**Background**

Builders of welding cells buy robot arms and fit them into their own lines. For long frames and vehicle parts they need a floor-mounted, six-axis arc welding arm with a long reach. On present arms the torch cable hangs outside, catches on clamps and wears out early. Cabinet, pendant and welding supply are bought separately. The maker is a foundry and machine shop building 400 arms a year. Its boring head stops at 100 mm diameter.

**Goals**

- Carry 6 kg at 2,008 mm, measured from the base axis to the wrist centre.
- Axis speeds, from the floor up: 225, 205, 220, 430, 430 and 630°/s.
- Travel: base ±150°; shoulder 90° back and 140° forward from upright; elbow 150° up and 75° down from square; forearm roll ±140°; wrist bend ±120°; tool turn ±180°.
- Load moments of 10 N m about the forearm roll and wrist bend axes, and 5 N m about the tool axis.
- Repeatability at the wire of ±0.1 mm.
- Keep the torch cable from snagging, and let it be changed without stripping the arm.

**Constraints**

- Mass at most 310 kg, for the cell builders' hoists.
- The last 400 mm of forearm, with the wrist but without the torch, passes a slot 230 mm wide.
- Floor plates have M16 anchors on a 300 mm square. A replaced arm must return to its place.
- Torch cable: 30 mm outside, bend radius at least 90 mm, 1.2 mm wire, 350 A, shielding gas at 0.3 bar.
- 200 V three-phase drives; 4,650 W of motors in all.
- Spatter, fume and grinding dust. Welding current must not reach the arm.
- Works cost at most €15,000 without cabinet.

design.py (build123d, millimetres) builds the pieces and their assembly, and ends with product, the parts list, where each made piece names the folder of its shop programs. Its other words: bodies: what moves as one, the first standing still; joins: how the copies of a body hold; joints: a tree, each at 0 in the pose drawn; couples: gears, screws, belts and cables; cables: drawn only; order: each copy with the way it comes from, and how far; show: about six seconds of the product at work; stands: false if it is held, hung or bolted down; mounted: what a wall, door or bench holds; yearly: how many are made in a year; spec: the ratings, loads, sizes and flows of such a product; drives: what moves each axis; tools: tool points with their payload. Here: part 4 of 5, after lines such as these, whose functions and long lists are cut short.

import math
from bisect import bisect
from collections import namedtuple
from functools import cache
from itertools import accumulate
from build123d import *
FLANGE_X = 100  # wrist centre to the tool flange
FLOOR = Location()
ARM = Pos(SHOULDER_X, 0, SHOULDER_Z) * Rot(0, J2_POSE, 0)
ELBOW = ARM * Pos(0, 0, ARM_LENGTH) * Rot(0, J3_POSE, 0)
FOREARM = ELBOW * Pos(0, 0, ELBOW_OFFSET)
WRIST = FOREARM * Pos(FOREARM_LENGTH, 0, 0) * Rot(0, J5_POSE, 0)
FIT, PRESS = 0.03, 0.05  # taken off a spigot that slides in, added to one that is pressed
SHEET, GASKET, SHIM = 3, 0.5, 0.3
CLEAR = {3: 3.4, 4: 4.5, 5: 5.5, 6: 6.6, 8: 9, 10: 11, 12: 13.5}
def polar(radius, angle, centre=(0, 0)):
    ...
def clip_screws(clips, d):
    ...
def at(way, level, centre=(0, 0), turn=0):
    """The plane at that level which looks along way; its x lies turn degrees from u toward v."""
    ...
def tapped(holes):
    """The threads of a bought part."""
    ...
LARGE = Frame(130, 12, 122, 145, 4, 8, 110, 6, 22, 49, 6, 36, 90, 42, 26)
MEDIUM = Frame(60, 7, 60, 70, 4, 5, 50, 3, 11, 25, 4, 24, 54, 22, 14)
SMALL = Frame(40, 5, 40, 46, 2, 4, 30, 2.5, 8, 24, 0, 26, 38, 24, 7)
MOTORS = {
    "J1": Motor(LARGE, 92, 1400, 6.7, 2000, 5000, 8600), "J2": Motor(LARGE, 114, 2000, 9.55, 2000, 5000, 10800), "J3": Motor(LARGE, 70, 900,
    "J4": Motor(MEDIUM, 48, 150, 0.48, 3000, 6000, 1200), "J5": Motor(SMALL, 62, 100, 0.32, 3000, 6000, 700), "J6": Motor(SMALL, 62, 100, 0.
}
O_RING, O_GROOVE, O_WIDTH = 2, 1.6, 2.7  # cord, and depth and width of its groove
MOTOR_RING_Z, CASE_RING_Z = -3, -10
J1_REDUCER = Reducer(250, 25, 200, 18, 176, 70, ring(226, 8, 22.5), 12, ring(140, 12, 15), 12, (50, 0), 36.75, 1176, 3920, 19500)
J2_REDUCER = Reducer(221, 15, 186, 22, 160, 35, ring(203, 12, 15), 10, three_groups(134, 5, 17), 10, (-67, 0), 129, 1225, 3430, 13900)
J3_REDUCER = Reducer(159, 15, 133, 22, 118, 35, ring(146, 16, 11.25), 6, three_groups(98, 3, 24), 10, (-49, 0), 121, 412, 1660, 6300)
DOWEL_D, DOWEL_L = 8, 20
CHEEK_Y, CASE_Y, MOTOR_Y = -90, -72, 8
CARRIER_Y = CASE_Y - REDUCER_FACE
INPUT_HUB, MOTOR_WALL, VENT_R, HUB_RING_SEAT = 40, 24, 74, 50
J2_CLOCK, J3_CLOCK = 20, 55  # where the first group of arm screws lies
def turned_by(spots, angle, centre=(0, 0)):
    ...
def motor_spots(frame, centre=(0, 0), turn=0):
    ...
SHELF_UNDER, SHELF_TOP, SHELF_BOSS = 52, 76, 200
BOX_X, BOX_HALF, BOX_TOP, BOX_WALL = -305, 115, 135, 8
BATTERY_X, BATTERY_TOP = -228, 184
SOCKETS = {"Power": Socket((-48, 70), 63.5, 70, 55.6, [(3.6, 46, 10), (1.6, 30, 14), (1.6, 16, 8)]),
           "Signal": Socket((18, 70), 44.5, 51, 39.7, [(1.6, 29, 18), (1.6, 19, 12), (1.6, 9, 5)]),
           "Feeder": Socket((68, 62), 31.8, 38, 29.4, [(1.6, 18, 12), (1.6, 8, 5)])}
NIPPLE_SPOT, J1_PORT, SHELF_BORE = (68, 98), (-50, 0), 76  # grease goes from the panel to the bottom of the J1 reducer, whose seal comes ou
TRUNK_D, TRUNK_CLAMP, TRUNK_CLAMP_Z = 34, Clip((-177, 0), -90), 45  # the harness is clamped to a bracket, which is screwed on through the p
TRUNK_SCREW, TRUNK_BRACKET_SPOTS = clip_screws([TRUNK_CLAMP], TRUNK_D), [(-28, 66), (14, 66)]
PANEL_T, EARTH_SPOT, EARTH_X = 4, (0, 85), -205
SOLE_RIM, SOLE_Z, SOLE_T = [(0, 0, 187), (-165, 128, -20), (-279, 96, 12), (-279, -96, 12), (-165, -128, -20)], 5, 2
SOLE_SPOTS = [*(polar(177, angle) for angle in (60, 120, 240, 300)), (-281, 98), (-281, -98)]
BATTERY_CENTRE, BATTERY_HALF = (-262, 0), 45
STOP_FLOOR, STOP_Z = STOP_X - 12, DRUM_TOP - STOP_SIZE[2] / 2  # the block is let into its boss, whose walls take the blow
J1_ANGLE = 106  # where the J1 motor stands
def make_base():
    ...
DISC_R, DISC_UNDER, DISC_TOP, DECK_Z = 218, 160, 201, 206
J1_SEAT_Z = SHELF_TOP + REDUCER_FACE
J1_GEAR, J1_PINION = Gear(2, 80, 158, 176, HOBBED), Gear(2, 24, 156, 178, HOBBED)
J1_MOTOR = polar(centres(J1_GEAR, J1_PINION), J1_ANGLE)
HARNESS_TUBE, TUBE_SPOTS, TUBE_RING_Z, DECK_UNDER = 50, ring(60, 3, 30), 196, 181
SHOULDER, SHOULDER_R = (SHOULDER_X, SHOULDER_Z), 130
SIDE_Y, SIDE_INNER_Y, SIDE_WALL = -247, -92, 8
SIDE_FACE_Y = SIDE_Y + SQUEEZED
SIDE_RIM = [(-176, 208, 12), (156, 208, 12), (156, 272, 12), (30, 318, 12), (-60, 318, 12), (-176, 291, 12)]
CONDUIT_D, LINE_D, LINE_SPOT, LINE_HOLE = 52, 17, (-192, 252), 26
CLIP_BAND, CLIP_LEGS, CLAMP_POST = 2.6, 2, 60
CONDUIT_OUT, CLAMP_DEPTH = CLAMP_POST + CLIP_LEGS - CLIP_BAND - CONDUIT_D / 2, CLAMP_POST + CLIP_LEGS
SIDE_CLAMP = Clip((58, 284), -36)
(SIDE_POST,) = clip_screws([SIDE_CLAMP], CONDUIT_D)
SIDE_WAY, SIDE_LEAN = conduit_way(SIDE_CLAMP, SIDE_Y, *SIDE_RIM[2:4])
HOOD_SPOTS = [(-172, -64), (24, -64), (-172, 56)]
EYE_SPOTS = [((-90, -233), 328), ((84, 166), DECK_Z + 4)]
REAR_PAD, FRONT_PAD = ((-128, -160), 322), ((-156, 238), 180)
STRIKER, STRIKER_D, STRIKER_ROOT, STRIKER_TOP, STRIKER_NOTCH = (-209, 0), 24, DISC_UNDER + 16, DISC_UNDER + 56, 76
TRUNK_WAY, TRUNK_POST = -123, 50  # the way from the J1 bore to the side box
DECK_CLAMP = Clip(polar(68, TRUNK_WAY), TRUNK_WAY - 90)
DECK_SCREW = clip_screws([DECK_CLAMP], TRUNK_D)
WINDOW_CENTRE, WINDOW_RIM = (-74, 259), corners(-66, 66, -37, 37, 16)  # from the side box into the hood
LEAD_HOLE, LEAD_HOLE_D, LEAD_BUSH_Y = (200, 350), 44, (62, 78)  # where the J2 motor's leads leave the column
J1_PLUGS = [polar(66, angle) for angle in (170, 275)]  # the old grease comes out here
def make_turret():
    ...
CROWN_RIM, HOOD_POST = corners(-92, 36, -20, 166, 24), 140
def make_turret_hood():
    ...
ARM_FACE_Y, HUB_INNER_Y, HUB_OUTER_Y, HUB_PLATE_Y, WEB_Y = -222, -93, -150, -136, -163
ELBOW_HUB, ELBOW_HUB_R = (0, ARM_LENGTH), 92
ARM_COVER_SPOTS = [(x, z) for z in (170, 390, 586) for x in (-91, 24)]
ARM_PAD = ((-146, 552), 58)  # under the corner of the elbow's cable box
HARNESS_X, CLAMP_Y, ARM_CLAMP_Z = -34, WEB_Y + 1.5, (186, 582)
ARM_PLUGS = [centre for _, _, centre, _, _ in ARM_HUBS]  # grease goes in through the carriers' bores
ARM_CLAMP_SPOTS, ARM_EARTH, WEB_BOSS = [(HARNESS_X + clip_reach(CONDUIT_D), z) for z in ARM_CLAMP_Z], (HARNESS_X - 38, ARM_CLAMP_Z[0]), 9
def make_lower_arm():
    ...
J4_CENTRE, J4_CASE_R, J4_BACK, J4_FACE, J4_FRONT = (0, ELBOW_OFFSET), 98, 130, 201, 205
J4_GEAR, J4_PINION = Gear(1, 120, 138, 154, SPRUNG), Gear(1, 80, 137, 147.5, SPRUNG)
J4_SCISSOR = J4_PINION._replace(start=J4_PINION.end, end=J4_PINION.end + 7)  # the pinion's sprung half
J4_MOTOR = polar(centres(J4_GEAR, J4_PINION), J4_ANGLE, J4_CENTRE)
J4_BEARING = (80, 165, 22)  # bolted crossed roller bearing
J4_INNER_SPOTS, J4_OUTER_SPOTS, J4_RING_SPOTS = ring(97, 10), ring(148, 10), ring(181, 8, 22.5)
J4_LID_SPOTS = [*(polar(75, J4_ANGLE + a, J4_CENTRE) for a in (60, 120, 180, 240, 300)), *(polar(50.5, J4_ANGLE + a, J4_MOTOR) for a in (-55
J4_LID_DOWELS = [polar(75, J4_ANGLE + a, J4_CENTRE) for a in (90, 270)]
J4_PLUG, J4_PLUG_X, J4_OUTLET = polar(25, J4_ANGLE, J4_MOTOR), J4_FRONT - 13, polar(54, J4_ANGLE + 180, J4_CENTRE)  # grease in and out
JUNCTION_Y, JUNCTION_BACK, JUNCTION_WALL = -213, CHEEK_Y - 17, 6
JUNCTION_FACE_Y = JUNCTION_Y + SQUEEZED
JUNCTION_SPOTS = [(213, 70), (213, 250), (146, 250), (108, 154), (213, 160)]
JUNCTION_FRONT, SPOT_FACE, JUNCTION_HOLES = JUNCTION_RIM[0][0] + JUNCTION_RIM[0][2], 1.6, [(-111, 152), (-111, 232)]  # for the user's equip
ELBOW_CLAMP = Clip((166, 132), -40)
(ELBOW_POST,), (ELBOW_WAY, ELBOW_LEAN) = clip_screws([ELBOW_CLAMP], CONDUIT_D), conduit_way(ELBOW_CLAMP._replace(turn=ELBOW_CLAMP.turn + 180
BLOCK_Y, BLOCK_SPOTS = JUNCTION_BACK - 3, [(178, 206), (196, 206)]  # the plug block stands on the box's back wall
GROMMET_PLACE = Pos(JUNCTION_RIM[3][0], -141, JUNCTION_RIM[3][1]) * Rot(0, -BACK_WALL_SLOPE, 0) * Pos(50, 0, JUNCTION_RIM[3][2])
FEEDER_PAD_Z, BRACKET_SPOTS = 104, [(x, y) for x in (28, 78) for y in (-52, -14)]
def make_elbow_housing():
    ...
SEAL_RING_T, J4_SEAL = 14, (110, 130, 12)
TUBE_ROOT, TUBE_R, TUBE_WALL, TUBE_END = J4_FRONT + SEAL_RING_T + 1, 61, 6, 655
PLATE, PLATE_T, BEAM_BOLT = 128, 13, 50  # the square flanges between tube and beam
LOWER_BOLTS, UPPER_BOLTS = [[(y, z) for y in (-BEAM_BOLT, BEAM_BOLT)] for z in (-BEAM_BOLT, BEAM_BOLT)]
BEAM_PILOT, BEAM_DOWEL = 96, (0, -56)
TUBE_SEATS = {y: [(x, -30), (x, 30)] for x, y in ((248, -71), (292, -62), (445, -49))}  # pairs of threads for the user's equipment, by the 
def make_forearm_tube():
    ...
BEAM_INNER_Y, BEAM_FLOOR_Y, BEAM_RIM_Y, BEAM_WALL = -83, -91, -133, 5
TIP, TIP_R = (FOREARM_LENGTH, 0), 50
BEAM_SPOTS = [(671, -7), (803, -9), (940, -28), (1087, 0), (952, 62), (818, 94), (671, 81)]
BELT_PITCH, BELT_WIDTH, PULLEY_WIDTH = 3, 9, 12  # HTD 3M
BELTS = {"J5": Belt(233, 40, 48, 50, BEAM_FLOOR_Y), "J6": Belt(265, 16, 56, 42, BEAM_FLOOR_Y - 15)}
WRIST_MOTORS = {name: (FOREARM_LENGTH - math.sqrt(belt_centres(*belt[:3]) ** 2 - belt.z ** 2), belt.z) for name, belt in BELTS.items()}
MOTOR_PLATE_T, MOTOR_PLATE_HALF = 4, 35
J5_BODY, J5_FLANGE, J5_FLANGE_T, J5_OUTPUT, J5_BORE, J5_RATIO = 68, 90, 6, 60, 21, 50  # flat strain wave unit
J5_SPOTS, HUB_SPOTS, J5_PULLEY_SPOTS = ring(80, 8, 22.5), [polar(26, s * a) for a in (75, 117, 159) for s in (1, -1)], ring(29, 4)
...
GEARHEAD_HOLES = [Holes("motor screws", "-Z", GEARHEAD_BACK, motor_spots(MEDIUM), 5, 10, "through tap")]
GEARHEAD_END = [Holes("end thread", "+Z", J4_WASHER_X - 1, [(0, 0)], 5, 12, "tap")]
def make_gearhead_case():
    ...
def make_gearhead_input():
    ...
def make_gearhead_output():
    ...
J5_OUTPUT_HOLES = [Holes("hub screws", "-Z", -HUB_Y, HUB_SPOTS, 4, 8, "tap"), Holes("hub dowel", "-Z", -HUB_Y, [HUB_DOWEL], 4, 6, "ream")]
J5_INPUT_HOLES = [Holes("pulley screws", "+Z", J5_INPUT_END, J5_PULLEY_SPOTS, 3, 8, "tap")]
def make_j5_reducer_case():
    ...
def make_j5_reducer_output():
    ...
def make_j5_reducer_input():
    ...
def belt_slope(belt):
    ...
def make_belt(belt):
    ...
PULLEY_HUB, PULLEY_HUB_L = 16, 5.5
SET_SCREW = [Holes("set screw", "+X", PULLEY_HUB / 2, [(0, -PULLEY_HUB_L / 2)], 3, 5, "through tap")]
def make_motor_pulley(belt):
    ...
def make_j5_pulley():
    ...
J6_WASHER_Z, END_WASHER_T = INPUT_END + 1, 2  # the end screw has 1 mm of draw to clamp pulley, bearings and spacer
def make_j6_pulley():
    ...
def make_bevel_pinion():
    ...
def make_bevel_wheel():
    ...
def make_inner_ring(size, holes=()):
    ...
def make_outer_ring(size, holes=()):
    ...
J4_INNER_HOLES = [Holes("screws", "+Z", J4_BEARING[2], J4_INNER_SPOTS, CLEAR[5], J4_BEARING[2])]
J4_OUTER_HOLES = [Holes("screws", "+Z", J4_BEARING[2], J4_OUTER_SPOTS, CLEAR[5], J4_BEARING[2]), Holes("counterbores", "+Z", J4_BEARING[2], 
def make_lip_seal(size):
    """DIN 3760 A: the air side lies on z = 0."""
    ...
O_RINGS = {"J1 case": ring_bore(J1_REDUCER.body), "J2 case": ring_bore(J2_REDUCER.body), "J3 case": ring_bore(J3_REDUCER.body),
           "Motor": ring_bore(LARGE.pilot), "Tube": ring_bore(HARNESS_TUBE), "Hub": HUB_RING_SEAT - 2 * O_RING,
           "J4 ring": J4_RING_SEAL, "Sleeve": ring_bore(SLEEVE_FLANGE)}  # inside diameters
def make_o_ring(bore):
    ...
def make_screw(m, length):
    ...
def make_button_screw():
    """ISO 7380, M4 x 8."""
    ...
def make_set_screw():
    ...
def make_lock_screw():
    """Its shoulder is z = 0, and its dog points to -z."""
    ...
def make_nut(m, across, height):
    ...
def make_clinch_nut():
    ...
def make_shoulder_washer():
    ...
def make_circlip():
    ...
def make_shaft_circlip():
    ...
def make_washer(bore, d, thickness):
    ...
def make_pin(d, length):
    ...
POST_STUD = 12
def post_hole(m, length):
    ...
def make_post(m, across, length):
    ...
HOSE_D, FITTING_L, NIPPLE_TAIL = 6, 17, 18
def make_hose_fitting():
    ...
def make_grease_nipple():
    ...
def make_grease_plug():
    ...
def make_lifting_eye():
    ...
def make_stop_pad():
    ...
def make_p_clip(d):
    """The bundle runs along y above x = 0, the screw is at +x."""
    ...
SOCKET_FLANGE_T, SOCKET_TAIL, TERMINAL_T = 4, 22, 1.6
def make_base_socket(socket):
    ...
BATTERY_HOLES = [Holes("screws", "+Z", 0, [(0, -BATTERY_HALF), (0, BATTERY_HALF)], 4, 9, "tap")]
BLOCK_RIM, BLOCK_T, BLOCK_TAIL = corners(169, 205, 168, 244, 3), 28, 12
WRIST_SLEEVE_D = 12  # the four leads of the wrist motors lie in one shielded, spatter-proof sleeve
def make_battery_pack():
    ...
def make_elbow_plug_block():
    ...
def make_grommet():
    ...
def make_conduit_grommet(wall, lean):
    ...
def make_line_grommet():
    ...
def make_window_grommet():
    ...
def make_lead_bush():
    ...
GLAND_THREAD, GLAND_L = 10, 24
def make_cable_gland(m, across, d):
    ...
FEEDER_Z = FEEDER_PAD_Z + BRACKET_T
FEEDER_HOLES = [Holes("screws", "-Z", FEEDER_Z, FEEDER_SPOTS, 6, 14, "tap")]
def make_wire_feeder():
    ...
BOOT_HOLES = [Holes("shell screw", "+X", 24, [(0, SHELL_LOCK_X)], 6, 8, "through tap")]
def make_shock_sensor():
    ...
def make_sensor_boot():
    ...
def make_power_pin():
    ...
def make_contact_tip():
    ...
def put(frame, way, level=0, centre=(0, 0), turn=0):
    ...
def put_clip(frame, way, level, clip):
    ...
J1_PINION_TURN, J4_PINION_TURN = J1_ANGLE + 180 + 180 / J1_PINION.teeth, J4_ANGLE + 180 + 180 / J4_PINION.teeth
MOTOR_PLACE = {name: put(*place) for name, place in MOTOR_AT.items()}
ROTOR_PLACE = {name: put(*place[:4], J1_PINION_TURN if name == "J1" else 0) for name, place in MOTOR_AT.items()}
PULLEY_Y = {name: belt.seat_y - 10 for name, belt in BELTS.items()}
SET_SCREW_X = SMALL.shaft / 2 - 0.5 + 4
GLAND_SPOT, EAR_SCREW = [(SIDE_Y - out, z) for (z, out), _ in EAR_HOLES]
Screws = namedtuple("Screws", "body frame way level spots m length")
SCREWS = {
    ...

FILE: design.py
    "J3 arm screw": Screws("lower arm", ARM, "-Y", HUB_PLATE_Y, turned_by(J3_REDUCER.carrier_spots, J3_CLOCK, ELBOW_HUB), 10, 30),
    "Arm clamp screw": Screws("lower arm", ARM, "-Y", CLAMP_Y - CLIP_LEGS, ARM_CLAMP_SPOTS, 6, 10),
    "Arm earth screw": Screws("lower arm", ARM, "-Y", CLAMP_Y - TERMINAL_T, [ARM_EARTH], 6, 10),
    "Arm cover screw": Screws("lower arm", ARM, "-Y", ARM_FACE_Y - SHEET, ARM_COVER_SPOTS, 6, 12),
    "Arm clip screw": Screws("lower arm", ARM, "-Y", ARM_FACE_Y - SHEET - CLIP_LEGS, clip_screws(ARM_CLIPS, LINE_D), 6, 10),
    "J3 case screw": Screws("elbow", ELBOW, "-Y", CASE_Y - J3_REDUCER.flange_t, J3_REDUCER.case_spots, 6, 30),
    "J3 motor screw": Screws("elbow", ELBOW, "+Y", MOTOR_Y + LARGE.flange_t, motor_spots(LARGE), 8, 25),
    "J3 input screw": Screws("J3 rotor", ELBOW, "-Y", MOTOR_Y - INPUT_SCREW_Z, [(0, 0)], 6, 25),
    "J4 bearing screw": Screws("elbow", FOREARM, "+X", J4_FRONT - 5.4, J4_OUTER_SPOTS, 5, 30),
    "Seal ring screw": Screws("elbow", FOREARM, "+X", SEAL_RING_END, J4_RING_SPOTS, 6, 30),
    "J4 cover screw": Screws("elbow", ELBOW, "-X", J4_LID_X, [s for s in J4_LID_SPOTS if s != LEAD_CLIP_SPOT], 5, 20),
    "Lead clip screw": Screws("elbow", ELBOW, "-X", J4_LID_X - CLIP_LEGS, [LEAD_CLIP_SPOT], 5, 20),
    "Gearhead screw": Screws("elbow", ELBOW, "-X", GEARHEAD_X - GEARHEAD_FLANGE_T, turned_by(GEARHEAD_SPOTS, 0, J4_MOTOR), 5, 16),
    "J4 motor screw": Screws("elbow", ELBOW, "-X", GEARHEAD_BACK - MEDIUM.flange_t, motor_spots(MEDIUM, J4_MOTOR), 5, 16),
    "Bracket screw": Screws("elbow", ELBOW, "+Z", FEEDER_Z, [s for s in BRACKET_SPOTS if s != BRACKET_CLIP_SPOT], 6, 20),
    "Bracket clip screw": Screws("elbow", ELBOW, "+Z", FEEDER_Z + CLIP_LEGS, [BRACKET_CLIP_SPOT], 6, 20),
    "Feeder screw": Screws("elbow", ELBOW, "-Z", FEEDER_PAD_Z, FEEDER_SPOTS, 6, 20),
    "Elbow cover screw": Screws("elbow", ELBOW, "-Y", JUNCTION_Y - SHEET, JUNCTION_SPOTS, 5, 16),
    "Elbow clip screw": Screws("elbow", ELBOW, "-Y", JUNCTION_Y - SHEET - CLIP_LEGS, clip_screws(ELBOW_CLIPS, LINE_D), 6, 10),
    "Elbow clamp screw": Screws("elbow", ELBOW, "-Y", JUNCTION_Y - SHEET, [ELBOW_POST], 6, 12),
    "Elbow block screw": Screws("elbow", ELBOW, "-Y", BLOCK_Y - BLOCK_T, BLOCK_SPOTS, 4, 35),
    "Elbow blanking screw": Screws("elbow", ELBOW, "+X", JUNCTION_FRONT - SPOT_FACE, JUNCTION_HOLES, 6, 8),
    "Tube blanking screw": Screws("forearm", FOREARM, "-Y", *min(TUBE_SEATS.items()), 6, 8),
    "J4 pinion screw": Screws("J4 pinion", ELBOW, "+X", J4_WASHER_X + END_WASHER_T, [J4_MOTOR], 5, 12),
    "J4 gear screw": Screws("forearm", FOREARM, "-X", J4_GEAR.start, J4_INNER_SPOTS, 5, 80),
    "Lower beam screw": Screws("forearm", FOREARM, "+X", TUBE_END + PLATE_T, LOWER_BOLTS, 8, 25),
    "Upper beam screw": Screws("forearm", FOREARM, "-X", TUBE_END - PLATE_T, UPPER_BOLTS, 8, 25),
    **{f"{name} motor screw": Screws("forearm", FOREARM, "+Y", belt.seat_y + SMALL.flange_t, motor_spots(SMALL, WRIST_MOTORS[name]), 4, 10) for name, belt in BELTS.items()},
    **{f"{name} plate screw": Screws("forearm", FOREARM, "-Y", belt.seat_y - MOTOR_PLATE_T, plate_spots(name), 5, 12) for name, belt in BELTS.items()},
    "J5 case screw": Screws("forearm", FOREARM, "+Y", BEAM_INNER_Y + J5_FLANGE_T, turned_by(J5_SPOTS, 0, TIP), 3, 12),
    "Beam cover screw": Screws("forearm", FOREARM, "-Y", BEAM_RIM_Y - SHEET, BEAM_SPOTS, 4, 12),
    "J5 pulley screw": Screws("J5 input", FOREARM, "-Y", PULLEY_Y["J5"] - PULLEY_WIDTH + 4.5, turned_by(J5_PULLEY_SPOTS, 0, TIP), 3, 12),
    "Hub screw": Screws("wrist", WRIST, "+Y", HUB_TOP_Y - 1, HUB_SPOTS, 4, 20),
    "Gear lid screw": Screws("wrist", WRIST, "+Y", GEAR_LID_TOP, GEAR_LID_SPOTS, 3, 8),
    "Ring screw": Screws("wrist", WRIST, "+X", RING_END - RING_COUNTERBORE, RING_SPOTS, 4, 30),
    "J6 pulley screw": Screws("J6 input", WRIST, "-Y", -J6_WASHER_Z - END_WASHER_T, [(0, 0)], 4, 10),
    "Flange screw": Screws("flange", WRIST, "+X", FLANGE_X - 5, FLANGE_SPOTS, 4, 25),
    "Torch screw": Screws("flange", WRIST, "+X", MOUNT_X + MOUNT_T + SHOULDER_WASHER_T, TOOL_SPOTS, 4, 20),
}


def screws(name):
    s = SCREWS[name]
    return [put(s.frame, s.way, s.level, spot) * make_screw(s.m, s.length) for spot in s.spots]


if __name__ == "__main__":
    pad, eye, plug, trunk_clamp, harness_bush, lock_screw = make_stop_pad(), make_lifting_eye(), make_grease_plug(), make_p_clip(TRUNK_D), make_harness_bush(), make_lock_screw()
    clip, clamp, clamp_post, motor_plate, sole_screw = make_p_clip(LINE_D), make_p_clip(CONDUIT_D), make_post(6, 10, CLAMP_POST), make_motor_plate(), make_button_screw()
    dowel, small_dowel, motor_ring, hub_ring = make_pin(DOWEL_D, DOWEL_L), make_pin(5, 14), make_o_ring(O_RINGS["Motor"]), make_o_ring(O_RINGS["Hub"])
    post, clinch_nut, terminal, shoulder_washer = make_post(8, 13, HOOD_POST), make_clinch_nut(), make_washer(6.4, 12, TERMINAL_T), make_shoulder_washer()
    small_inner, small_outer, set_screw = make_inner_ring(BEARING_688), make_outer_ring(BEARING_688), make_set_screw()
    wrist_dowel, wheel_shim, pinion_shim = make_pin(4, 12), make_washer(13, BEARING_698[1] - 0.1, SHIM), make_washer(22, SLEEVE_FLANGE - 0.1, SHIM)
    pinion_place, scissor_spring = put(ELBOW, "+X", 0, J4_MOTOR, J4_PINION_TURN), make_scissor_spring()
    small_bearings = [put(WRIST, "-Y", -INPUT_BEARING_Z), put(WRIST, "-Y", BEARING_688[2] - SLEEVE_END), put(WRIST, "+X", INNER_BEARING_X, (J6_SHAFT_Y, 0))]
    assembly = Compound(children=[
        FLOOR * make_base(),  # Base-1
        put(FLOOR, "+X", BOX_X - PANEL_T) * make_connector_panel(),  # Connector panel-1
        put(FLOOR, "-X", BOX_X - PANEL_T, SOCKETS["Power"].spot) * make_base_socket(SOCKETS["Power"]),  # Power socket-1
        put(FLOOR, "-X", BOX_X - PANEL_T, SOCKETS["Signal"].spot) * make_base_socket(SOCKETS["Signal"]),  # Signal socket-1
        put(FLOOR, "-X", BOX_X - PANEL_T, SOCKETS["Feeder"].spot) * make_base_socket(SOCKETS["Feeder"]),  # Feeder socket-1
        put(FLOOR, "-X", BOX_X - PANEL_T, NIPPLE_SPOT) * make_grease_nipple(),  # Grease nipple-1
        put(FLOOR, "-Z", SHELF_TOP, J1_PORT) * make_hose_fitting(),  # Hose fitting-1
        put_clip(FLOOR, "-Z", TRUNK_CLAMP_Z, TRUNK_CLAMP) * trunk_clamp,  # Trunk clamp-1
        put(FLOOR, "+Z", TRUNK_CLAMP_Z) * make_trunk_bracket(),  # Trunk bracket-1
        put(FLOOR, "+Z", SOLE_Z - SOLE_T) * make_sole_plate(),  # Sole plate-1
        *[put(FLOOR, "-Z", SOLE_Z - SOLE_T, spot) * sole_screw for spot in SOLE_SPOTS],  # Sole screw
        put(FLOOR, "-X", EARTH_X, EARTH_SPOT) * terminal,  # Earth terminal-1
        put(FLOOR, "+Z", BATTERY_TOP) * make_battery_lid(),  # Battery lid-1
        put(FLOOR, "+Z", BATTERY_TOP, BATTERY_CENTRE) * make_battery_pack(),  # Battery pack-1
        Pos(STOP_FLOOR, 0, STOP_Z) * make_j1_stop(),  # J1 stop-1
        put(FLOOR, "-Z", J1_SEAT_Z) * make_reducer_carrier(J1_REDUCER),  # J1 reducer carrier-1
        put(FLOOR, "-Z", J1_SEAT_Z, turn=J1_ANGLE) * make_reducer_case(J1_REDUCER),  # J1 reducer case-1
        put(FLOOR, "+Z", turn=J1_ANGLE) * make_j1_reducer_input(),  # J1 reducer input-1
        put(FLOOR, "-Z", J1_SEAT_Z - CASE_RING_Z) * make_o_ring(O_RINGS["J1 case"]),  # J1 case O-ring-1
        put(FLOOR, "+Z", SHELF_TOP) * make_lip_seal(J1_SEAL),  # J1 seal-1
        put(FLOOR, "+Z", SHELF_TOP - DOWEL_L / 2, J1_REDUCER.dowel) * dowel,  # Carrier dowel-1
        put(FLOOR, "+Z", turn=J1_ANGLE) * make_j1_centre_gear(),  # J1 centre gear-1
        put(FLOOR, "+Z", 0, J1_MOTOR, J1_PINION_TURN) * make_j1_pinion(),  # J1 pinion-1
        put(FLOOR, "-Z", J1_PINION.start, J1_MOTOR) * make_washer(CLEAR[6], 30, 2.5),  # J1 pinion washer-1
        FLOOR * make_harness_tube(),  # Harness tube-1
        put(FLOOR, "+Z", TUBE_RING_Z) * make_o_ring(O_RINGS["Tube"]),  # Tube O-ring-1
        put(FLOOR, "+Z", DECK_Z + TUBE_FLANGE_T) * harness_bush,  # Harness bush-1
        put(FLOOR, "-Z", TUBE_FOOT) * harness_bush,  # Harness bush-2
        FLOOR * make_turret(),  # Turret-1
        put(FLOOR, "+Y", SIDE_INNER_Y, WINDOW_CENTRE) * make_window_grommet(),  # Window grommet-1
        FLOOR * make_lead_bush(),  # Lead bush-1
        put(FLOOR, "+Z", 0, STRIKER) * make_striker(),  # Striker-1
        put(FLOOR, "+Z", STRIKER_FOOT + 0.5, STRIKER) * make_washer(*BUFFER),  # Striker buffer-1
        put(FLOOR, "+Z", DECK_Z, DECK_SCREW[0]) * make_post(6, 10, TRUNK_POST),  # Trunk post-1
        put_clip(FLOOR, "+Z", DECK_Z + TRUNK_POST, DECK_CLAMP) * trunk_clamp,  # Trunk clamp-2
        *[put(FLOOR, "+Z", DECK_Z, spot) * post for spot in HOOD_SPOTS],  # Hood post
        FLOOR * make_turret_hood(),  # Turret hood-1
        put(FLOOR, "-Y", SIDE_Y) * make_side_plate(),  # Side plate-1
        put(FLOOR, "-Y", SIDE_FACE_Y) * make_side_gasket(),  # Side gasket-1

        SIDE_WAY * make_conduit_grommet(SIDE_WALL, SIDE_LEAN),  # Side conduit grommet-1
        put(FLOOR, "-X", SIDE_RIM[0][0] - SIDE_RIM[0][2], LINE_SPOT) * make_line_grommet(),  # Line grommet-1
        put(FLOOR, "+X", EAR_X - EAR_R, GLAND_SPOT) * make_cable_gland(25, 30, LINE_D),  # Cable gland-1
        put(FLOOR, "-X", EAR_X - EAR_R - SHEET, GLAND_SPOT) * make_nut(25, 30, 4),  # Gland nut-1
        *[put(FLOOR, "+Z", z, spot) * eye for spot, z in EYE_SPOTS],  # Lifting eye
        put(FLOOR, "+Z", REAR_PAD[1], REAR_PAD[0]) * pad,  # Stop pad-1
        put(FLOOR, "+X", FRONT_PAD[1], FRONT_PAD[0]) * pad,  # Stop pad-2
        put(ARM, "+X", ARM_PAD[1], ARM_PAD[0]) * pad,  # Stop pad-3
        *[put(FLOOR, "+Z", DECK_Z, spot) * plug for spot in J1_PLUGS],  # Grease plug
        put(FLOOR, "+Y", MOTOR_Y, polar(VENT_R, 0, SHOULDER)) * plug,  # Grease plug-3
        *[put(ARM, "-Y", HUB_PLATE_Y, spot) * plug for spot in ARM_PLUGS],  # Grease plug
        put(ELBOW, "+Y", MOTOR_Y, polar(VENT_R, 0)) * plug,  # Grease plug-6
        put(ELBOW, "+X", J4_PLUG_X, J4_PLUG) * plug,  # Grease plug-7
        put(ELBOW, "-X", J4_LID_X, J4_OUTLET) * plug,  # Grease plug-8
        put(WRIST, "-Y", HUB_Y - 2, WRIST_PLUG) * plug,  # Grease plug-9
        put(WRIST, "+Y", GEAR_LID_TOP, LID_PLUG) * plug,  # Grease plug-10
        ELBOW * make_elbow_plug_block(),  # Elbow plug block-1
        *[put_clip(FLOOR, "-Y", SIDE_Y - SHEET, c) * clip for c in SIDE_CLIPS],  # Line clip
        *[put_clip(ARM, "-Y", ARM_FACE_Y - SHEET, c) * clip for c in ARM_CLIPS],  # Line clip
        *[put_clip(ELBOW, "-Y", JUNCTION_Y - SHEET, c) * clip for c in ELBOW_CLIPS],  # Line clip
        put_clip(ELBOW, "+Z", FEEDER_Z, BRACKET_CLIP) * clip,  # Line clip-6
        put_clip(ELBOW, "-X", J4_LID_X, LEAD_CLIP) * make_p_clip(LEAD_CLIP_D),  # Lead clip-1
        *[put(FLOOR, "+Y", SIDE_Y, spot) * clinch_nut for spot in clip_screws(SIDE_CLIPS, LINE_D)],  # Clinch nut
        *[put(ARM, "+Y", ARM_FACE_Y, spot) * clinch_nut for spot in clip_screws(ARM_CLIPS, LINE_D)],  # Clinch nut
        *[put(ELBOW, "+Y", JUNCTION_Y, spot) * clinch_nut for spot in clip_screws(ELBOW_CLIPS, LINE_D)],  # Clinch nut
        put(FLOOR, "+Z", TRUNK_CLAMP_Z + SHEET, TRUNK_SCREW[0]) * clinch_nut,  # Clinch nut-6
        put(FLOOR, "-X", EAR_X - EAR_R - SHEET, EAR_SCREW) * clinch_nut,  # Clinch nut-7
        put_clip(FLOOR, "-Y", SIDE_Y + CLAMP_DEPTH, SIDE_CLAMP) * clamp,  # Conduit clamp-1
        *[put(ARM, "-Y", CLAMP_Y, (HARNESS_X, z)) * clamp for z in ARM_CLAMP_Z],  # Conduit clamp
        put_clip(ELBOW, "-Y", JUNCTION_Y + CLAMP_DEPTH, ELBOW_CLAMP) * clamp,  # Conduit clamp-4
        put(FLOOR, "-Y", SIDE_Y + CLAMP_POST, SIDE_POST) * clamp_post,  # Clamp post-1
        put(ELBOW, "-Y", JUNCTION_Y + CLAMP_POST, ELBOW_POST) * clamp_post,  # Clamp post-2
        *[MOTOR_PLACE[name] * Pos(0, 0, MOTOR_RING_Z) * motor_ring for name in ("J1", "J2", "J3")],  # Motor O-ring
        MOTOR_PLACE["J1"] * make_motor_stator(MOTORS["J1"]),  # J1 motor stator-1
        ROTOR_PLACE["J1"] * make_motor_rotor(MOTORS["J1"]),  # J1 motor rotor-1
        MOTOR_PLACE["J1"] * make_motor_brake(MOTORS["J1"]),  # J1 motor brake-1
        MOTOR_PLACE["J1"] * make_motor_encoder(MOTORS["J1"]),  # J1 motor encoder-1
        MOTOR_PLACE["J2"] * make_motor_stator(MOTORS["J2"]),  # J2 motor stator-1
        ROTOR_PLACE["J2"] * make_motor_rotor(MOTORS["J2"]),  # J2 motor rotor-1
        MOTOR_PLACE["J2"] * make_motor_brake(MOTORS["J2"]),  # J2 motor brake-1
        MOTOR_PLACE["J2"] * make_motor_encoder(MOTORS["J2"]),  # J2 motor encoder-1
        MOTOR_PLACE["J3"] * make_motor_stator(MOTORS["J3"]),  # J3 motor stator-1
        ROTOR_PLACE["J3"] * make_motor_rotor(MOTORS["J3"]),  # J3 motor rotor-1
        MOTOR_PLACE["J3"] * make_motor_brake(MOTORS["J3"]),  # J3 motor brake-1
        MOTOR_PLACE["J3"] * make_motor_encoder(MOTORS["J3"]),  # J3 motor encoder-1
        MOTOR_PLACE["J4"] * make_motor_stator(MOTORS["J4"]),  # J4 motor stator-1
        ROTOR_PLACE["J4"] * make_motor_rotor(MOTORS["J4"]),  # J4 motor rotor-1
        MOTOR_PLACE["J4"] * make_motor_brake(MOTORS["J4"]),  # J4 motor brake-1
        MOTOR_PLACE["J4"] * make_motor_encoder(MOTORS["J4"]),  # J4 motor encoder-1
        MOTOR_PLACE["J5"] * make_motor_stator(MOTORS["J5"]),  # J5 motor stator-1
        ROTOR_PLACE["J5"] * make_motor_rotor(MOTORS["J5"]),  # J5 motor rotor-1
        MOTOR_PLACE["J5"] * make_motor_brake(MOTORS["J5"]),  # J5 motor brake-1
        MOTOR_PLACE["J5"] * make_motor_encoder(MOTORS["J5"]),  # J5 motor encoder-1
        MOTOR_PLACE["J6"] * make_motor_stator(MOTORS["J6"]),  # J6 motor stator-1
        ROTOR_PLACE["J6"] * make_motor_rotor(MOTORS["J6"]),  # J6 motor rotor-1
        MOTOR_PLACE["J6"] * make_motor_brake(MOTORS["J6"]),  # J6 motor brake-1
        MOTOR_PLACE["J6"] * make_motor_encoder(MOTORS["J6"]),  # J6 motor encoder-1
        put(FLOOR, "-Y", CASE_Y, SHOULDER) * make_reducer_case(J2_REDUCER),  # J2 reducer case-1
        put(ARM, "-Y", CASE_Y, turn=J2_CLOCK) * make_reducer_carrier(J2_REDUCER),  # J2 reducer carrier-1
        ROTOR_PLACE["J2"] * make_input_gear(),  # J2 reducer input-1
        put(FLOOR, "-Y", CASE_Y - CASE_RING_Z, SHOULDER) * make_o_ring(O_RINGS["J2 case"]),  # J2 case O-ring-1
        put(ARM, "-Y", CARRIER_Y + DOWEL_L / 2, turned_by([J2_REDUCER.dowel], J2_CLOCK)[0]) * dowel,  # Carrier dowel-2
        ARM * make_lower_arm(),  # Lower arm-1
        *[put(ARM, "+Y", CARRIER_Y - O_GROOVE + O_RING / 2, spot) * hub_ring for spot in ARM_PLUGS],  # Hub O-ring
        put(ARM, "-Y", CLAMP_Y, ARM_EARTH) * terminal,  # Earth terminal-2
        put(ARM, "-Y", ARM_FACE_Y) * make_arm_cover(),  # Arm cover-1
        put(ELBOW, "-Y", CASE_Y) * make_reducer_case(J3_REDUCER),  # J3 reducer case-1
        put(ARM, "-Y", CASE_Y, ELBOW_HUB, J3_CLOCK) * make_reducer_carrier(J3_REDUCER),  # J3 reducer carrier-1
        ROTOR_PLACE["J3"] * make_input_gear(),  # J3 reducer input-1
        put(ELBOW, "-Y", CASE_Y - CASE_RING_Z) * make_o_ring(O_RINGS["J3 case"]),  # J3 case O-ring-1
        put(ARM, "-Y", CARRIER_Y + DOWEL_L / 2, turned_by([J3_REDUCER.dowel], J3_CLOCK, ELBOW_HUB)[0]) * dowel,  # Carrier dowel-3
        ELBOW * make_elbow_housing(),  # Elbow housing-1
        ELBOW * GROMMET_PLACE * make_grommet(),  # Grommet-1
        put(ELBOW, "-Y", JUNCTION_Y) * make_elbow_cover(),  # Elbow cover-1
        put(ELBOW, "-Y", JUNCTION_FACE_Y) * make_elbow_gasket(),  # Elbow gasket-1
        ELBOW * ELBOW_WAY * make_conduit_grommet(JUNCTION_WALL, ELBOW_LEAN),  # Elbow conduit grommet-1
        put(ELBOW, "+Z", FEEDER_PAD_Z) * make_feeder_bracket(),  # Feeder bracket-1
        ELBOW * make_wire_feeder(),  # Wire feeder-1
        put(ELBOW, "+X", J4_LID_X) * make_j4_gear_cover(),  # J4 gear cover-1
        put(ELBOW, "+X", J4_LID_FACE) * make_j4_gasket(),  # J4 gasket-1
        *[put(ELBOW, "+X", J4_BACK - 7, spot) * small_dowel for spot in J4_LID_DOWELS],  # Dowel
        put(FOREARM, "+X") * make_j4_cable_guide(),  # J4 cable guide-1
        put(FOREARM, "+X") * make_j4_seal_tube(),  # J4 seal tube-1
        put(FOREARM, "-X", J4_GEAR.start + J4_INNER_SEAL[2]) * make_lip_seal(J4_INNER_SEAL),  # J4 inner seal-1
        put(ELBOW, "+X", 0, J4_MOTOR) * make_gearhead_case(),  # J4 gearhead case-1
        put(ELBOW, "+X", 0, J4_MOTOR) * make_gearhead_input(),  # J4 gearhead input-1
        pinion_place * make_gearhead_output(),  # J4 gearhead output-1
        pinion_place * make_j4_pinion(),  # J4 pinion-1
        pinion_place * make_j4_scissor_gear(),  # J4 scissor gear-1
        *[put(pinion_place * Rot(0, 0, angle), "+Y", -SCISSOR_SPRING.fitted / 2, (SPRING_R, J4_SCISSOR.start)) * scissor_spring for angle in SPRING_ANGLES],  # Scissor spring
        put(pinion_place, "+Z", J4_PINION.end - 6.5, SCISSOR_PIN) * make_scissor_pin(),  # Scissor pin-1
        put(pinion_place, "+Z", HUB_CLIP_X) * make_shaft_circlip(),  # Shaft circlip-1
        put(ELBOW, "+X", J4_WASHER_X, J4_MOTOR) * make_washer(CLEAR[5], 20, END_WASHER_T),  # J4 pinion washer-1
        put(FOREARM, "+X") * make_j4_ring_gear(),  # J4 ring gear-1
        put(FOREARM, "+X", J4_SEAT) * make_outer_ring(J4_BEARING, J4_OUTER_HOLES),  # J4 bearing outer ring-1
        put(FOREARM, "+X", J4_SEAT) * make_inner_ring(J4_BEARING, J4_INNER_HOLES),  # J4 bearing inner ring-1
        put(FOREARM, "+X") * make_j4_seal_ring(),  # J4 seal ring-1
        put(FOREARM, "-X", SEAL_RING_END) * make_lip_seal(J4_SEAL),  # J4 seal-1
        put(FOREARM, "+X", J4_FACE + O_GROOVE / 2) * make_o_ring(O_RINGS["J4 ring"]),  # J4 ring O-ring-1
        FOREARM * make_forearm_tube(),  # Forearm tube-1
        put(FOREARM, "-X", TUBE_ROOT) * make_washer(*WEAR_SLEEVE),  # J4 wear sleeve-1
        put(FOREARM, "+X", TUBE_END - 7, BEAM_DOWEL) * small_dowel,  # Dowel-3
        FOREARM * make_wrist_beam(),  # Wrist beam-1
        put(FOREARM, "-X", TUBE_END - 4, LEAD_GLAND) * make_cable_gland(20, 24, WRIST_SLEEVE_D),  # Lead gland-1
        put(FOREARM, "-Y", BEAM_RIM_Y) * make_beam_cover(),  # Beam cover-1
        *[put(FOREARM, "-Y", belt.seat_y, WRIST_MOTORS[name]) * motor_plate for name, belt in BELTS.items()],  # Motor plate
        put(FOREARM, "-Y", PULLEY_Y["J5"], WRIST_MOTORS["J5"]) * make_motor_pulley(BELTS["J5"]),  # J5 motor pulley-1
        put(FOREARM, "-Y", PULLEY_Y["J6"], WRIST_MOTORS["J6"]) * make_motor_pulley(BELTS["J6"]),  # J6 motor pulley-1
        *[put(FOREARM, "+X", x + SET_SCREW_X, (PULLEY_Y[name] + PULLEY_HUB_L / 2, z)) * set_screw for name, (x, z) in WRIST_MOTORS.items()],  # Set screw
        put(FOREARM, "-Y", PULLEY_Y["J5"] - 1.5, WRIST_MOTORS["J5"], belt_slope(BELTS["J5"])) * make_belt(BELTS["J5"]),  # J5 belt-1
        put(FOREARM, "-Y", PULLEY_Y["J6"] - 1.5, WRIST_MOTORS["J6"], belt_slope(BELTS["J6"])) * make_belt(BELTS["J6"]),  # J6 belt-1
        put(FOREARM, "-Y", PULLEY_Y["J5"], TIP) * make_j5_pulley(),  # J5 pulley-1
        put(WRIST, "-Y", PULLEY_Y["J6"]) * make_j6_pulley(),  # J6 pulley-1
        put(WRIST, "-Y", -J6_WASHER_Z) * make_washer(CLEAR[4], 12, END_WASHER_T),  # J6 pulley washer-1
        put(FOREARM, "-Y", 0, TIP) * make_j5_reducer_case(),  # J5 reducer case-1
        put(FOREARM, "-Y", 0, TIP) * make_j5_reducer_input(),  # J5 reducer input-1
        put(WRIST, "-Y") * make_j5_reducer_output(),  # J5 reducer output-1
        WRIST * make_wrist_housing(),  # Wrist housing-1
        put(WRIST, "+Y", HUB_Y - 5.5, HUB_DOWEL) * wrist_dowel,  # Wrist dowel-1
        put(WRIST, "+X", J6_JOINT - 6, FLANGE_DOWEL) * wrist_dowel,  # Wrist dowel-2
        put(WRIST, "-Y", GEAR_LID_Y + GASKET) * make_lid_gasket(),  # Lid gasket-1
        put(WRIST, "-Y", GEAR_LID_TOP) * make_gear_lid(),  # Gear lid-1
        *[put(WRIST, "-Y", y) * pinion_shim for y in (SLEEVE_SEAT_Y, HUB_Y + SHIM)],  # Pinion shim
        *[put(WRIST, "+X", x, (J6_SHAFT_Y, 0)) * wheel_shim for x in (OUTER_BEARING_X - SHIM, PINION_SHOULDER_X)],  # Wheel shim
        put(WRIST, "-Y") * make_j6_bearing_sleeve(),  # J6 bearing sleeve-1
        put(WRIST, "-Y", -SLEEVE_RING_Z) * make_o_ring(O_RINGS["Sleeve"]),  # Sleeve O-ring-1
        put(WRIST, "+Y", -INPUT_SEAL_Z) * make_lip_seal(J6_INPUT_SEAL),  # J6 input seal-1
        put(WRIST, "-Y") * make_j6_input_shaft(),  # J6 input shaft-1
        *[place * small_outer for place in small_bearings],  # Bearing 688 outer ring
        *[place * small_inner for place in small_bearings],  # Bearing 688 inner ring
        put(WRIST, "+X", OUTER_BEARING_X, (J6_SHAFT_Y, 0)) * make_outer_ring(BEARING_698),  # Bearing 698 outer ring-1
        put(WRIST, "+X", OUTER_BEARING_X, (J6_SHAFT_Y, 0)) * make_inner_ring(BEARING_698),  # Bearing 698 inner ring-1
        put(WRIST, "-Y") * make_j6_input_spacer(),  # J6 input spacer-1
        put(WRIST, "+X", 0, (J6_SHAFT_Y, 0)) * make_j6_pinion_spacer(),  # J6 pinion spacer-1
        put(WRIST, "+X", CIRCLIP_X, (J6_SHAFT_Y, 0)) * make_circlip(),  # Bore circlip-1
        put(WRIST, "-Y", J6_SHAFT_Y) * make_bevel_pinion(),  # Bevel pinion-1
        put(WRIST, "+X", -5, (-PINION_PIN, 0)) * make_pin(2 + PRESS, 10),  # Pinion pin-1
        put(WRIST, "+X", 0, (J6_SHAFT_Y, 0)) * make_bevel_wheel(),  # Bevel wheel-1
        put(WRIST, "+Y", J6_SHAFT_Y - 8, (WHEEL_PIN_X, 0)) * make_pin(3 + PRESS, 16),  # Wheel pin-1
        put(WRIST, "+X", 0, (J6_SHAFT_Y, 0), 180) * make_j6_pinion_shaft(),  # J6 pinion shaft-1
        put(WRIST, "+X") * make_j6_cable_guide(),  # J6 cable guide-1
        put(WRIST, "+X") * make_j6_seal_tube(),  # J6 seal tube-1
        put(WRIST, "-X", J6_GEAR.start + J6_INNER_SEAL[2]) * make_lip_seal(J6_INNER_SEAL),  # J6 inner seal-1
        put(WRIST, "+X") * make_j6_ring_gear(),  # J6 ring gear-1
        put(WRIST, "+X", J6_SEAT) * make_outer_ring(J6_BEARING),  # J6 bearing outer ring-1
        put(WRIST, "+X", J6_SEAT) * make_inner_ring(J6_BEARING),  # J6 bearing inner ring-1
        put(WRIST, "+X") * make_wrist_ring(),  # Wrist ring-1
        put(WRIST, "-X", RING_END) * make_lip_seal(J6_SEAL),  # J6 seal-1
        put(WRIST, "+X") * make_tool_flange(),  # Tool flange-1
        put(WRIST, "+X", FLANGE_X - 6.5, TOOL_DOWEL) * make_pin(4, 14),  # Tool dowel-1
        put(WRIST, "+X") * make_torch_insulator(),  # Torch insulator-1
        put(WRIST, "+X") * make_torch_mount(),  # Torch mount-1
        *[put(WRIST, "+X", MOUNT_X + MOUNT_T, spot) * shoulder_washer for spot in TOOL_SPOTS],  # Shoulder washer
        put(WRIST, "+X", SENSOR_X - 6.5, SENSOR_DOWEL) * wrist_dowel,  # Wrist dowel-3
        put(WRIST, "+X") * make_shock_sensor(),  # Shock sensor-1
        put(WRIST, "+X") * make_sensor_boot(),  # Sensor boot-1
        put(WRIST, "+X") * make_torch_body(),  # Torch body-1
        WRIST * Pos(NECK_START, 0, 0) * make_torch_neck(),  # Torch neck-1
        WRIST * Pos(NECK_START, 0, 0) * neck_tube(NECK_SLEEVE, NECK_D, CORE_END - NECK_START + 0.2, 0.2 - HOLDER_START),  # Neck sleeve-1
        put(WRIST, "+X", CORE_END + 0.2) * make_washer(*NECK_BUSH),  # Neck bush-1
        put(WRIST, "+X") * make_body_insulator(),  # Body insulator-1
        put(WRIST, "+X") * make_body_shell(),  # Body shell-1
        put(WRIST, "+X") * make_power_pin(),  # Power pin-1
        put(WRIST, "-Y", SHELL_D / 2 - 0.3, (CORE_DOWEL_X, 0)) * make_pin(*CORE_DOWEL),  # Core dowel-1
        put(WRIST, "+Y", (SHELL_D - FIT) / 2, (SHELL_LOCK_X, 0)) * lock_screw,  # Lock screw-1
        put(WRIST, "+Y", (SENSOR_PILOT - FIT) / 2, (SENSOR_LOCK_X, 0)) * lock_screw,  # Lock screw-2
        put(WRIST, "+Z", (SENSOR_PILOT - FIT) / 2, (SENSOR_LOCK_X, 0)) * lock_screw,  # Lock screw-3
        WRIST * NOZZLE_PLACE * make_tip_holder(),  # Tip holder-1
        WRIST * NOZZLE_PLACE * make_contact_tip(),  # Contact tip-1
        WRIST * NOZZLE_PLACE * make_nozzle_bush(),  # Nozzle bush-1
        WRIST * NOZZLE_PLACE * make_nozzle(),  # Nozzle-1
        *screws("Carrier screw"),  # Carrier screw
        *screws("Panel screw"),  # Panel screw
        *screws("Socket screw"),  # Socket screw
        *screws("Earth screw"),  # Earth screw
        *screws("Lid screw"),  # Lid screw
        *screws("Battery screw"),  # Battery screw
        *screws("Stop screw"),  # Stop screw
        *screws("J1 case screw"),  # J1 case screw
        *screws("Trunk clamp screw"),  # Trunk clamp screw
        *screws("Trunk bracket screw"),  # Trunk bracket screw
        *screws("Deck clamp screw"),  # Deck clamp screw
        *screws("Harness tube screw"),  # Harness tube screw
        *screws("J1 motor screw"),  # J1 motor screw
        *screws("Hood screw"),  # Hood screw
        *screws("J2 case screw"),  # J2 case screw
        *screws("J2 motor screw"),  # J2 motor screw
        *screws("Side plate screw"),  # Side plate screw
        *screws("Side plate bolt"),  # Side plate bolt
        *screws("Side clip screw"),  # Side clip screw
        *screws("Side clamp screw"),  # Side clamp screw
        *screws("Ear screw"),  # Ear screw
        *screws("J1 gear screw"),  # J1 gear screw
        *screws("J1 pinion screw"),  # J1 pinion screw
        *screws("J2 input screw"),  # J2 input screw
        *screws("J2 arm screw"),  # J2 arm screw
        *screws("J3 arm screw"),  # J3 arm screw
        *screws("Arm clamp screw"),  # Arm clamp screw
        *screws("Arm earth screw"),  # Arm earth screw
        *screws("Arm cover screw"),  # Arm cover screw
        *screws("Arm clip screw"),  # Arm clip screw
        *screws("J3 case screw"),  # J3 case screw
        *screws("J3 motor screw"),  # J3 motor screw
        *screws("J3 input screw"),  # J3 input screw
        *screws("J4 bearing screw"),  # J4 bearing screw
        *screws("Seal ring screw"),  # Seal ring screw
        *screws("J4 cover screw"),  # J4 cover screw
        *screws("Lead clip screw"),  # Lead clip screw
        *screws("Gearhead screw"),  # Gearhead screw
        *screws("J4 motor screw"),  # J4 motor screw
        *screws("Bracket screw"),  # Bracket screw
        *screws("Bracket clip screw"),  # Bracket clip screw
        *screws("Feeder screw"),  # Feeder screw
        *screws("Elbow cover screw"),  # Elbow cover screw
        *screws("Elbow clip screw"),  # Elbow clip screw
        *screws("Elbow clamp screw"),  # Elbow clamp screw
        *screws("Elbow block screw"),  # Elbow block screw
        *screws("Elbow blanking screw"),  # Elbow blanking screw
        *screws("Tube blanking screw"),  # Tube blanking screw
        *screws("J4 pinion screw"),  # J4 pinion screw
        *screws("J4 gear screw"),  # J4 gear screw
        *screws("Lower beam screw"),  # Lower beam screw
        *screws("Upper beam screw"),  # Upper beam screw
        *screws("J5 motor screw"),  # J5 motor screw
        *screws("J6 motor screw"),  # J6 motor screw
        *screws("J5 plate screw"),  # J5 plate screw
        *screws("J6 plate screw"),  # J6 plate screw
        *screws("J5 case screw"),  # J5 case screw
        *screws("Beam cover screw"),  # Beam cover screw
        *screws("J5 pulley screw"),  # J5 pulley screw
        *screws("Hub screw"),  # Hub screw
        *screws("Gear lid screw"),  # Gear lid screw
        *screws("Ring screw"),  # Ring screw
        *screws("J6 pulley screw"),  # J6 pulley screw
        *screws("Flange screw"),  # Flange screw
        *screws("Torch screw"),  # Torch screw
    ])


# ---------------------------------------------------------------- the product
def spot(frame, *point):
    return list((frame * Pos(*point)).position)


def heading(frame, way):
    return list((frame * at(way, 0).location).z_axis.direction)


def copies(name, *numbers):
    return [f"{name}-{n}" for n in numbers or range(1, len(SCREWS[name].spots) + 1)]


def one(*names):
    return [name if name[-1].isdigit() and "-" in name[-3:] or name[0] == "@" else f"{name}-1" for name in names]


def thread(male, d, pitch, start, end, place=FLOOR):
    return {"male": male, "d": d, "pitch": pitch, "from": spot(place, 0, 0, start), "to": spot(place, 0, 0, end)}


def made(material, finish, **more):
    return {"material": material, "finish": finish, **more}


def bought(name, material, finish, grams=None, holes=(), threads=()):
    piece = {"bought": name, "material": material, "finish": finish, "grams": grams, "threads": [*tapped(holes), *threads]}
    return {key: value for key, value in piece.items() if value}


WHITE, BLACK, STEEL = "#e2eed2 paint", "#18181a paint", "steel"  # Munsell 10GY 9/1
GEAR_STEEL, ALUMINIUM, CAST_ALUMINIUM, SHEET_STEEL = "case-hardening steel 16MnCr5", "aluminium 6061-T6", "aluminium A356", "steel DC01"
NECK_TIP = Pos(-NECK_START, 0, 0) * NOZZLE_PLACE
MADE = {  # A356 is heat treated to T6 before it is machined
    "Base": made("cast iron", WHITE), "Turret": made("ductile iron", WHITE), "Lower arm": made("ductile iron", WHITE),
    **{name: made(CAST_ALUMINIUM, WHITE) for name in ("Turret hood", "Elbow housing", "Forearm tube", "Wrist beam", "Wrist housing")},
    **{name: made(SHEET_STEEL, WHITE) for name in ("Connector panel", "Battery lid", "Arm cover", "Elbow cover", "Gear lid")},

    "Side plate": made("structural steel S355", WHITE), "Beam cover": made("aluminium 5052-H32", WHITE), "J4 gear cover": made(ALUMINIUM, WHITE), "J4 seal ring": made(ALUMINIUM, WHITE),
    "Feeder bracket": made("mild steel S235", WHITE), "Motor plate": made("mild steel S235", "zinc steel"), "J1 stop": made("steel C45", WHITE),
    **{name: made(GEAR_STEEL, STEEL) for name in ("J1 centre gear", "J1 pinion", "J4 ring gear", "J4 pinion", "J6 ring gear", "J6 pinion shaft")},
    "Harness tube": made("steel C45", STEEL), "J6 bearing sleeve": made("steel C45", STEEL), "J6 input shaft": made("alloy steel 42CrMo4", STEEL),
    "J4 cable guide": made("acetal (POM)", "black plastic"), "J6 cable guide": made("acetal (POM)", "black plastic"),
    "Wrist ring": made("steel C45", "blackened steel"), "Tool flange": made("steel C45", "nickel"),
    "Torch insulator": made("phenolic laminate", "#2a2320 plastic"),
    "Nozzle bush": made("PPS-GF40", "#2a2320 plastic", threads=[thread(False, HOLDER_THREAD, 1, HOLDER_SHOULDER, BUSH_END), thread(True, NOZZLE_THREAD, 1, BUSH_END, BUSH_SHOULDER + RELIEF)]),
    "Torch mount": made(ALUMINIUM, "aluminium"),
    "Torch body": made("brass C360", "brass", threads=[thread(False, PIN_THREAD, 1, CORE_X, CORE_X + 14)]),
    "Torch neck": made("copper", "copper", threads=[thread(True, NECK_D, 1, 0, -NECK_THREAD, NECK_TIP)]),
    "Tip holder": made("brass C360", "brass", threads=[thread(False, NECK_D, 1, HOLDER_START, -HOLDER_UNDERCUT[1]), thread(False, 6, 1, 36, 25), thread(True, HOLDER_THREAD, 1, BUSH_END, HOLDER_SHOULDER + RELIEF)]),
    "Nozzle": made("copper", "chrome", threads=[thread(False, NOZZLE_THREAD, 1, BUSH_SHOULDER + 0.5, BUSH_END + 2)]),
    "J6 input spacer": made("steel C45", STEEL), "J6 pinion spacer": made("steel C45", STEEL),
    "Striker": made("mild steel S235", "blackened steel"), "Harness bush": made("acetal (POM)", "black plastic"), "J4 scissor gear": made(GEAR_STEEL, STEEL),
    **{name: made("card", "#55705c plastic") for name in ("J4 gasket", "Lid gasket")},  # oil-proof gasket paper
    "Body insulator": made("phenolic laminate", "#2a2320 plastic"), "Body shell": made(ALUMINIUM, "aluminium"),
    "J4 seal tube": made("steel C45", STEEL), "J6 seal tube": made("steel C45", STEEL), "Scissor spring": made("spring steel", STEEL),
    **{name: made(SHEET_STEEL, "zinc steel") for name in ("Sole plate", "Trunk bracket")}, **{name: made("rubber NBR", "black rubber") for name in ("Side gasket", "Elbow gasket")},
}


def motor_parts(name, motor):
    sold = f"AC servo motor 200 V {motor.watts} W {motor.newton_metres} N m at {motor.rpm} rpm, wound for {motor.top_rpm} rpm, with shaft seal, 24 V brake and absolute encoder, {motor.frame.flange} flange"
    shaft = [shaft_thread(motor.frame)] if motor.frame is LARGE else []
    shares = {"stator": 0.56, "rotor": 0.24, "brake": 0.16, "encoder": 0.04}
    return {f"{name} motor {part}": bought(sold, "steel", STEEL if part == "rotor" else BLACK, round(motor.grams * share), shaft if part == "rotor" else ()) for part, share in shares.items()}


def reducer_parts(name, reducer, input_grams, input_holes=()):
    sold = f"cycloidal reducer {reducer.ratio}:1 for {reducer.torque} N m, with main bearings for a tilting moment of {reducer.moment} N m, {reducer.flange} flange"
    return {f"{name} reducer case": bought(sold, "steel", "blackened steel", round(0.4 * (reducer.grams - input_grams))),
            f"{name} reducer carrier": bought(sold, "steel", STEEL, round(0.6 * (reducer.grams - input_grams)), carrier_holes(reducer)),
            f"{name} reducer input": bought(sold, "steel", STEEL, input_grams, input_holes)}


def lip_seal(size):
    return bought("rotary shaft seal {} x {} x {}, type A, NBR".format(*size), "rubber NBR", "black rubber")


def pulley(teeth, holes=()):
    return bought(f"timing pulley HTD 3M {teeth} teeth for a {BELT_WIDTH} mm belt", "aluminium", "aluminium", holes=holes)


GEARHEAD = f"precision planetary gearbox {GEARHEAD_RATIO}:1, size 60, backlash under 1 arcmin"
STRAIN_WAVE = f"flat hollow strain wave reducer {J5_RATIO}:1 with output bearing, size 20, 17 N m rated, 39 N m peak"
SENSOR = "hollow torch shock sensor 24 V with two break contacts"
BOUGHT = {
    **{part: piece for name, motor in MOTORS.items() for part, piece in motor_parts(name, motor).items()},
    **reducer_parts("J1", J1_REDUCER, 950, J1_INPUT_HOLES), **reducer_parts("J2", J2_REDUCER, 520), **reducer_parts("J3", J3_REDUCER, 520),
    "J4 gearhead case": bought(GEARHEAD, "steel", "blackened steel", 560, GEARHEAD_HOLES), "J4 gearhead input": bought(GEARHEAD, "steel", STEEL, 70),
    "J4 gearhead output": bought(GEARHEAD, "steel", STEEL, 250, GEARHEAD_END),
    "J5 reducer case": bought(STRAIN_WAVE, "steel", STEEL, 430), "J5 reducer output": bought(STRAIN_WAVE, "steel", STEEL, 260, J5_OUTPUT_HOLES),
    "J5 reducer input": bought(STRAIN_WAVE, "steel", STEEL, 80, J5_INPUT_HOLES),
    "J4 bearing outer ring": bought("crossed roller bearing 80 x 165 x 22, bolted", "steel", STEEL, 1580), "J4 bearing inner ring": bought("crossed roller bearing 80 x 165 x 22, bolted", "steel", STEEL, 1020),
    "J6 bearing outer ring": bought("crossed roller bearing 60 x 90 x 13", "steel", STEEL, 173), "J6 bearing inner ring": bought("crossed roller bearing 60 x 90 x 13", "steel", STEEL, 127),
    **{f"Bearing {size} {ring} ring": {"bought": f"BEARING {size}"} for size in (688, 698) for ring in ("outer", "inner")},
    "J1 seal": lip_seal(J1_SEAL), "J4 seal": lip_seal(J4_SEAL), "J6 seal": lip_seal(J6_SEAL), "J4 inner seal": lip_seal(J4_INNER_SEAL), "J6 inner seal": lip_seal(J6_INNER_SEAL),
    "J6 input seal": lip_seal(J6_INPUT_SEAL),
    **{f"{name} O-ring": bought(f"O-ring {bore:g} x {O_RING}, NBR", "rubber NBR", "black rubber") for name, bore in O_RINGS.items()},
    "J4 wear sleeve": bought(f"shaft wear sleeve {J4_SEAL[0]} x {WEAR_SLEEVE[2]}, hardened", "stainless steel 420", STEEL),
    "Wheel shim": bought(f"shim ring DIN 988, 13 x 19 x {SHIM}", "steel", STEEL), "Pinion shim": bought(f"shim ring DIN 988, 22 x 30 x {SHIM}", "steel", STEEL),
    **{f"{name} belt": bought(f"timing belt HTD {belt.teeth * BELT_PITCH}-3M-{BELT_WIDTH}", "rubber", "black rubber") for name, belt in BELTS.items()},
    # pulleys and bevel gears are catalogue blanks that their seller bores and drills as drawn
    **{f"{name} motor pulley": pulley(belt.motor_teeth, SET_SCREW) for name, belt in BELTS.items()},
    **{f"{name} pulley": pulley(belt.driven_teeth) for name, belt in BELTS.items()},
    "Bevel pinion": bought(f"bevel gear module {BEVEL_MODULE}, {BEVEL_TEETH[0]} teeth, hardened, of a lapped pair", "steel", STEEL),
    "Bevel wheel": bought(f"bevel gear module {BEVEL_MODULE}, {BEVEL_TEETH[1]} teeth, hardened, of a lapped pair", "steel", STEEL),
    "Carrier dowel": {"bought": f"ISO2338 {DOWEL_D}x{DOWEL_L}"}, "Dowel": {"bought": "ISO2338 5x14"}, "Wrist dowel": {"bought": "ISO2338 4x12"}, "Tool dowel": bought("insulating ceramic dowel pin 4 x 14", "ceramic", "white plastic", 1),
    "Pinion pin": bought("grooved pin ISO 8740, 2 x 10", "steel", STEEL), "Wheel pin": bought("grooved pin ISO 8740, 3 x 16", "steel", STEEL), "Set screw": {"bought": "ISO4026 M3x4"},
    "Sole screw": {"bought": "ISO7380 M4x8"}, "Clinch nut": {"bought": "CLINCH M6"},
    "Scissor pin": {**bought("slotted spring pin ISO 8752 3 x 12, heavy duty, 6.32 kN", "spring steel", "oiled spring steel", 0.4), "flexible": True},
    "Shaft circlip": bought("shaft circlip DIN 471 30 x 1.5, groove 28.6 x 1.6", "spring steel", "blackened spring steel", 3.3),
    "Bore circlip": bought("bore circlip DIN 472 19 x 1, groove 20 x 1.1", "spring steel", "blackened spring steel", 0.8),
    "Shoulder washer": bought("insulating shoulder washer M4, 9 x 1.5", "PA6-GF30", "black plastic"),
    "Hood post": bought(f"hexagon spacer M8 x {HOOD_POST}, male and female", "steel", "zinc steel", holes=post_hole(8, HOOD_POST), threads=[thread(True, 8, 1.25, 0, -POST_STUD)]),
    **{name: bought(f"hexagon spacer M6 x {length}, male and female", "steel", "zinc steel", holes=post_hole(6, length), threads=[thread(True, 6, 1, 0, -POST_STUD)])
       for name, length in (("Trunk post", TRUNK_POST), ("Clamp post", CLAMP_POST))},
    "J1 pinion washer": bought("shaft end washer 6.6 x 30 x 2.5", "steel", "blackened steel"), "J4 pinion washer": bought("shaft end washer 5.5 x 20 x 2", "steel", "blackened steel"),
    "J6 pulley washer": bought("shaft end washer 4.5 x 12 x 2", "steel", "blackened steel"),
    "Earth terminal": bought("ring terminal M6 for 4 mm2", "copper", "tin"),
    "Grease plug": bought("screw plug DIN 908 M10x1 with seal", "steel", "zinc steel", threads=[thread(True, 10, 1, 0, -8)]),
    "Grease nipple": bought(f"grease nipple DIN 71412 A M10x1 with a tail for {HOSE_D} mm hose", "steel", "zinc steel", threads=[thread(True, 10, 1, 0, -6)]),
    "Hose fitting": bought(f"push-in grease fitting M10x1 for {HOSE_D} mm hose, with hexagon socket", "brass", "nickel", threads=[thread(True, 10, 1, 0, -8)]),
    "Striker buffer": bought(f"urethane buffer sleeve for a {STRIKER_D} mm pin, {BUFFER[1]} x {BUFFER[2]}, 95 Shore A", "TPU", "#ecd964 plastic"),
    "Lifting eye": bought("eye bolt DIN 580 M12", "steel", "#c9b27a zinc steel", threads=[thread(True, 12, 1.75, 0, -20.5)]),
    "Stop pad": bought("urethane buffer 40 x 15 with M8 stud", "TPU", "#ecd964 plastic", 32, threads=[thread(True, 8, 1.25, 0, -11)]),
    "Line clip": bought(f"rubber-lined P-clip DIN 3016, {LINE_D} x 15", "steel", "zinc steel", 14), "Conduit clamp": bought(f"rubber-lined P-clip DIN 3016, {CONDUIT_D} x 15", "steel", "zinc steel", 34),
    "Trunk clamp": bought(f"rubber-lined P-clip DIN 3016, {TRUNK_D} x 15", "steel", "zinc steel", 24), "Lead clip": bought(f"rubber-lined P-clip DIN 3016, {LEAD_CLIP_D} x 15", "steel", "zinc steel", 14),
    **{f"{name} conduit grommet": bought(f"split slide-in grommet for {CONDUIT_D} mm conduit in a {wall} mm wall", "rubber NBR", "black rubber") for name, wall in (("Side", SIDE_WALL), ("Elbow", JUNCTION_WALL))},
    "Line grommet": bought(f"grommet for a {LINE_D} mm cable, for a {LINE_HOLE} mm hole in a {SIDE_WALL} mm wall", "rubber NBR", "black rubber"),
    "Grommet": bought(f"split oval strain relief grommet for five cables, for a 58 x 54 hole in a {JUNCTION_WALL} mm wall", "rubber NBR", "black rubber"),
    "Window grommet": bought(f"sealing edge grommet for a {SIDE_WALL} mm wall, joined to a frame", "rubber NBR", "black rubber"),
    "Lead bush": bought(f"split cable bush with strain relief for two cables, for a {LEAD_HOLE_D} mm hole", "rubber NBR", "black rubber"),
    "Cable gland": bought("cable gland M25x1.5", "brass", "nickel", 55, threads=[thread(True, 25, 1.5, 0, -GLAND_THREAD)]),
    "Lead gland": bought("shield-contacting cable gland M20x1.5", "brass", "nickel", 36, threads=[thread(True, 20, 1.5, 0, -GLAND_THREAD)]),
    "Gland nut": bought("gland lock nut M25x1.5", "brass", "nickel", 8, threads=[thread(False, 25, 1.5, 0, 4)]),
    "Power socket": bought("keyed circular flange socket size 40, 500 V, 10 poles 50 A and 22 poles 13 A", "aluminium", "aluminium", 260),
    "Signal socket": bought("keyed circular flange socket size 28, 35 poles 13 A", "aluminium", "aluminium", 120),
    "Feeder socket": bought("keyed circular flange socket size 20, 17 poles 13 A", "aluminium", "aluminium", 55),
    "Elbow plug block": bought("surface socket box with two keyed plugs: 12 poles 500 V 7 A, and 12 shielded poles 30 V 2 A", "PA6", "black plastic", 110),
    "Battery pack": bought("encoder backup battery 3.6 V, four lithium AA primary cells in a holder with fuse and diodes", "PA6", "black plastic", 130, BATTERY_HOLES),
    "Wire feeder": bought("four-roll wire feeder 24 V 80 W with encoder, gas valve, insulated roll plate and torch connector with signal terminals", "aluminium", BLACK, 4000, FEEDER_HOLES),
    "Shock sensor": bought(SENSOR, "aluminium", "aluminium", 420), "Sensor boot": bought(SENSOR, "aluminium", "#232326 plastic", 260, BOOT_HOLES),
    "Power pin": bought("torch cable power pin M12x1 for 350 A with gas seal, crimped on its hose", "brass", "brass", threads=[thread(True, PIN_THREAD, 1, CORE_X, CORE_X + 12)]),
    "Lock screw": bought(f"set screw with dog point ISO 4028, M6 x {LOCK_SCREW_L}", "steel", "blackened steel", threads=[thread(True, 6, 1, LOCK_SCREW_L - DOG_L, 0)]),
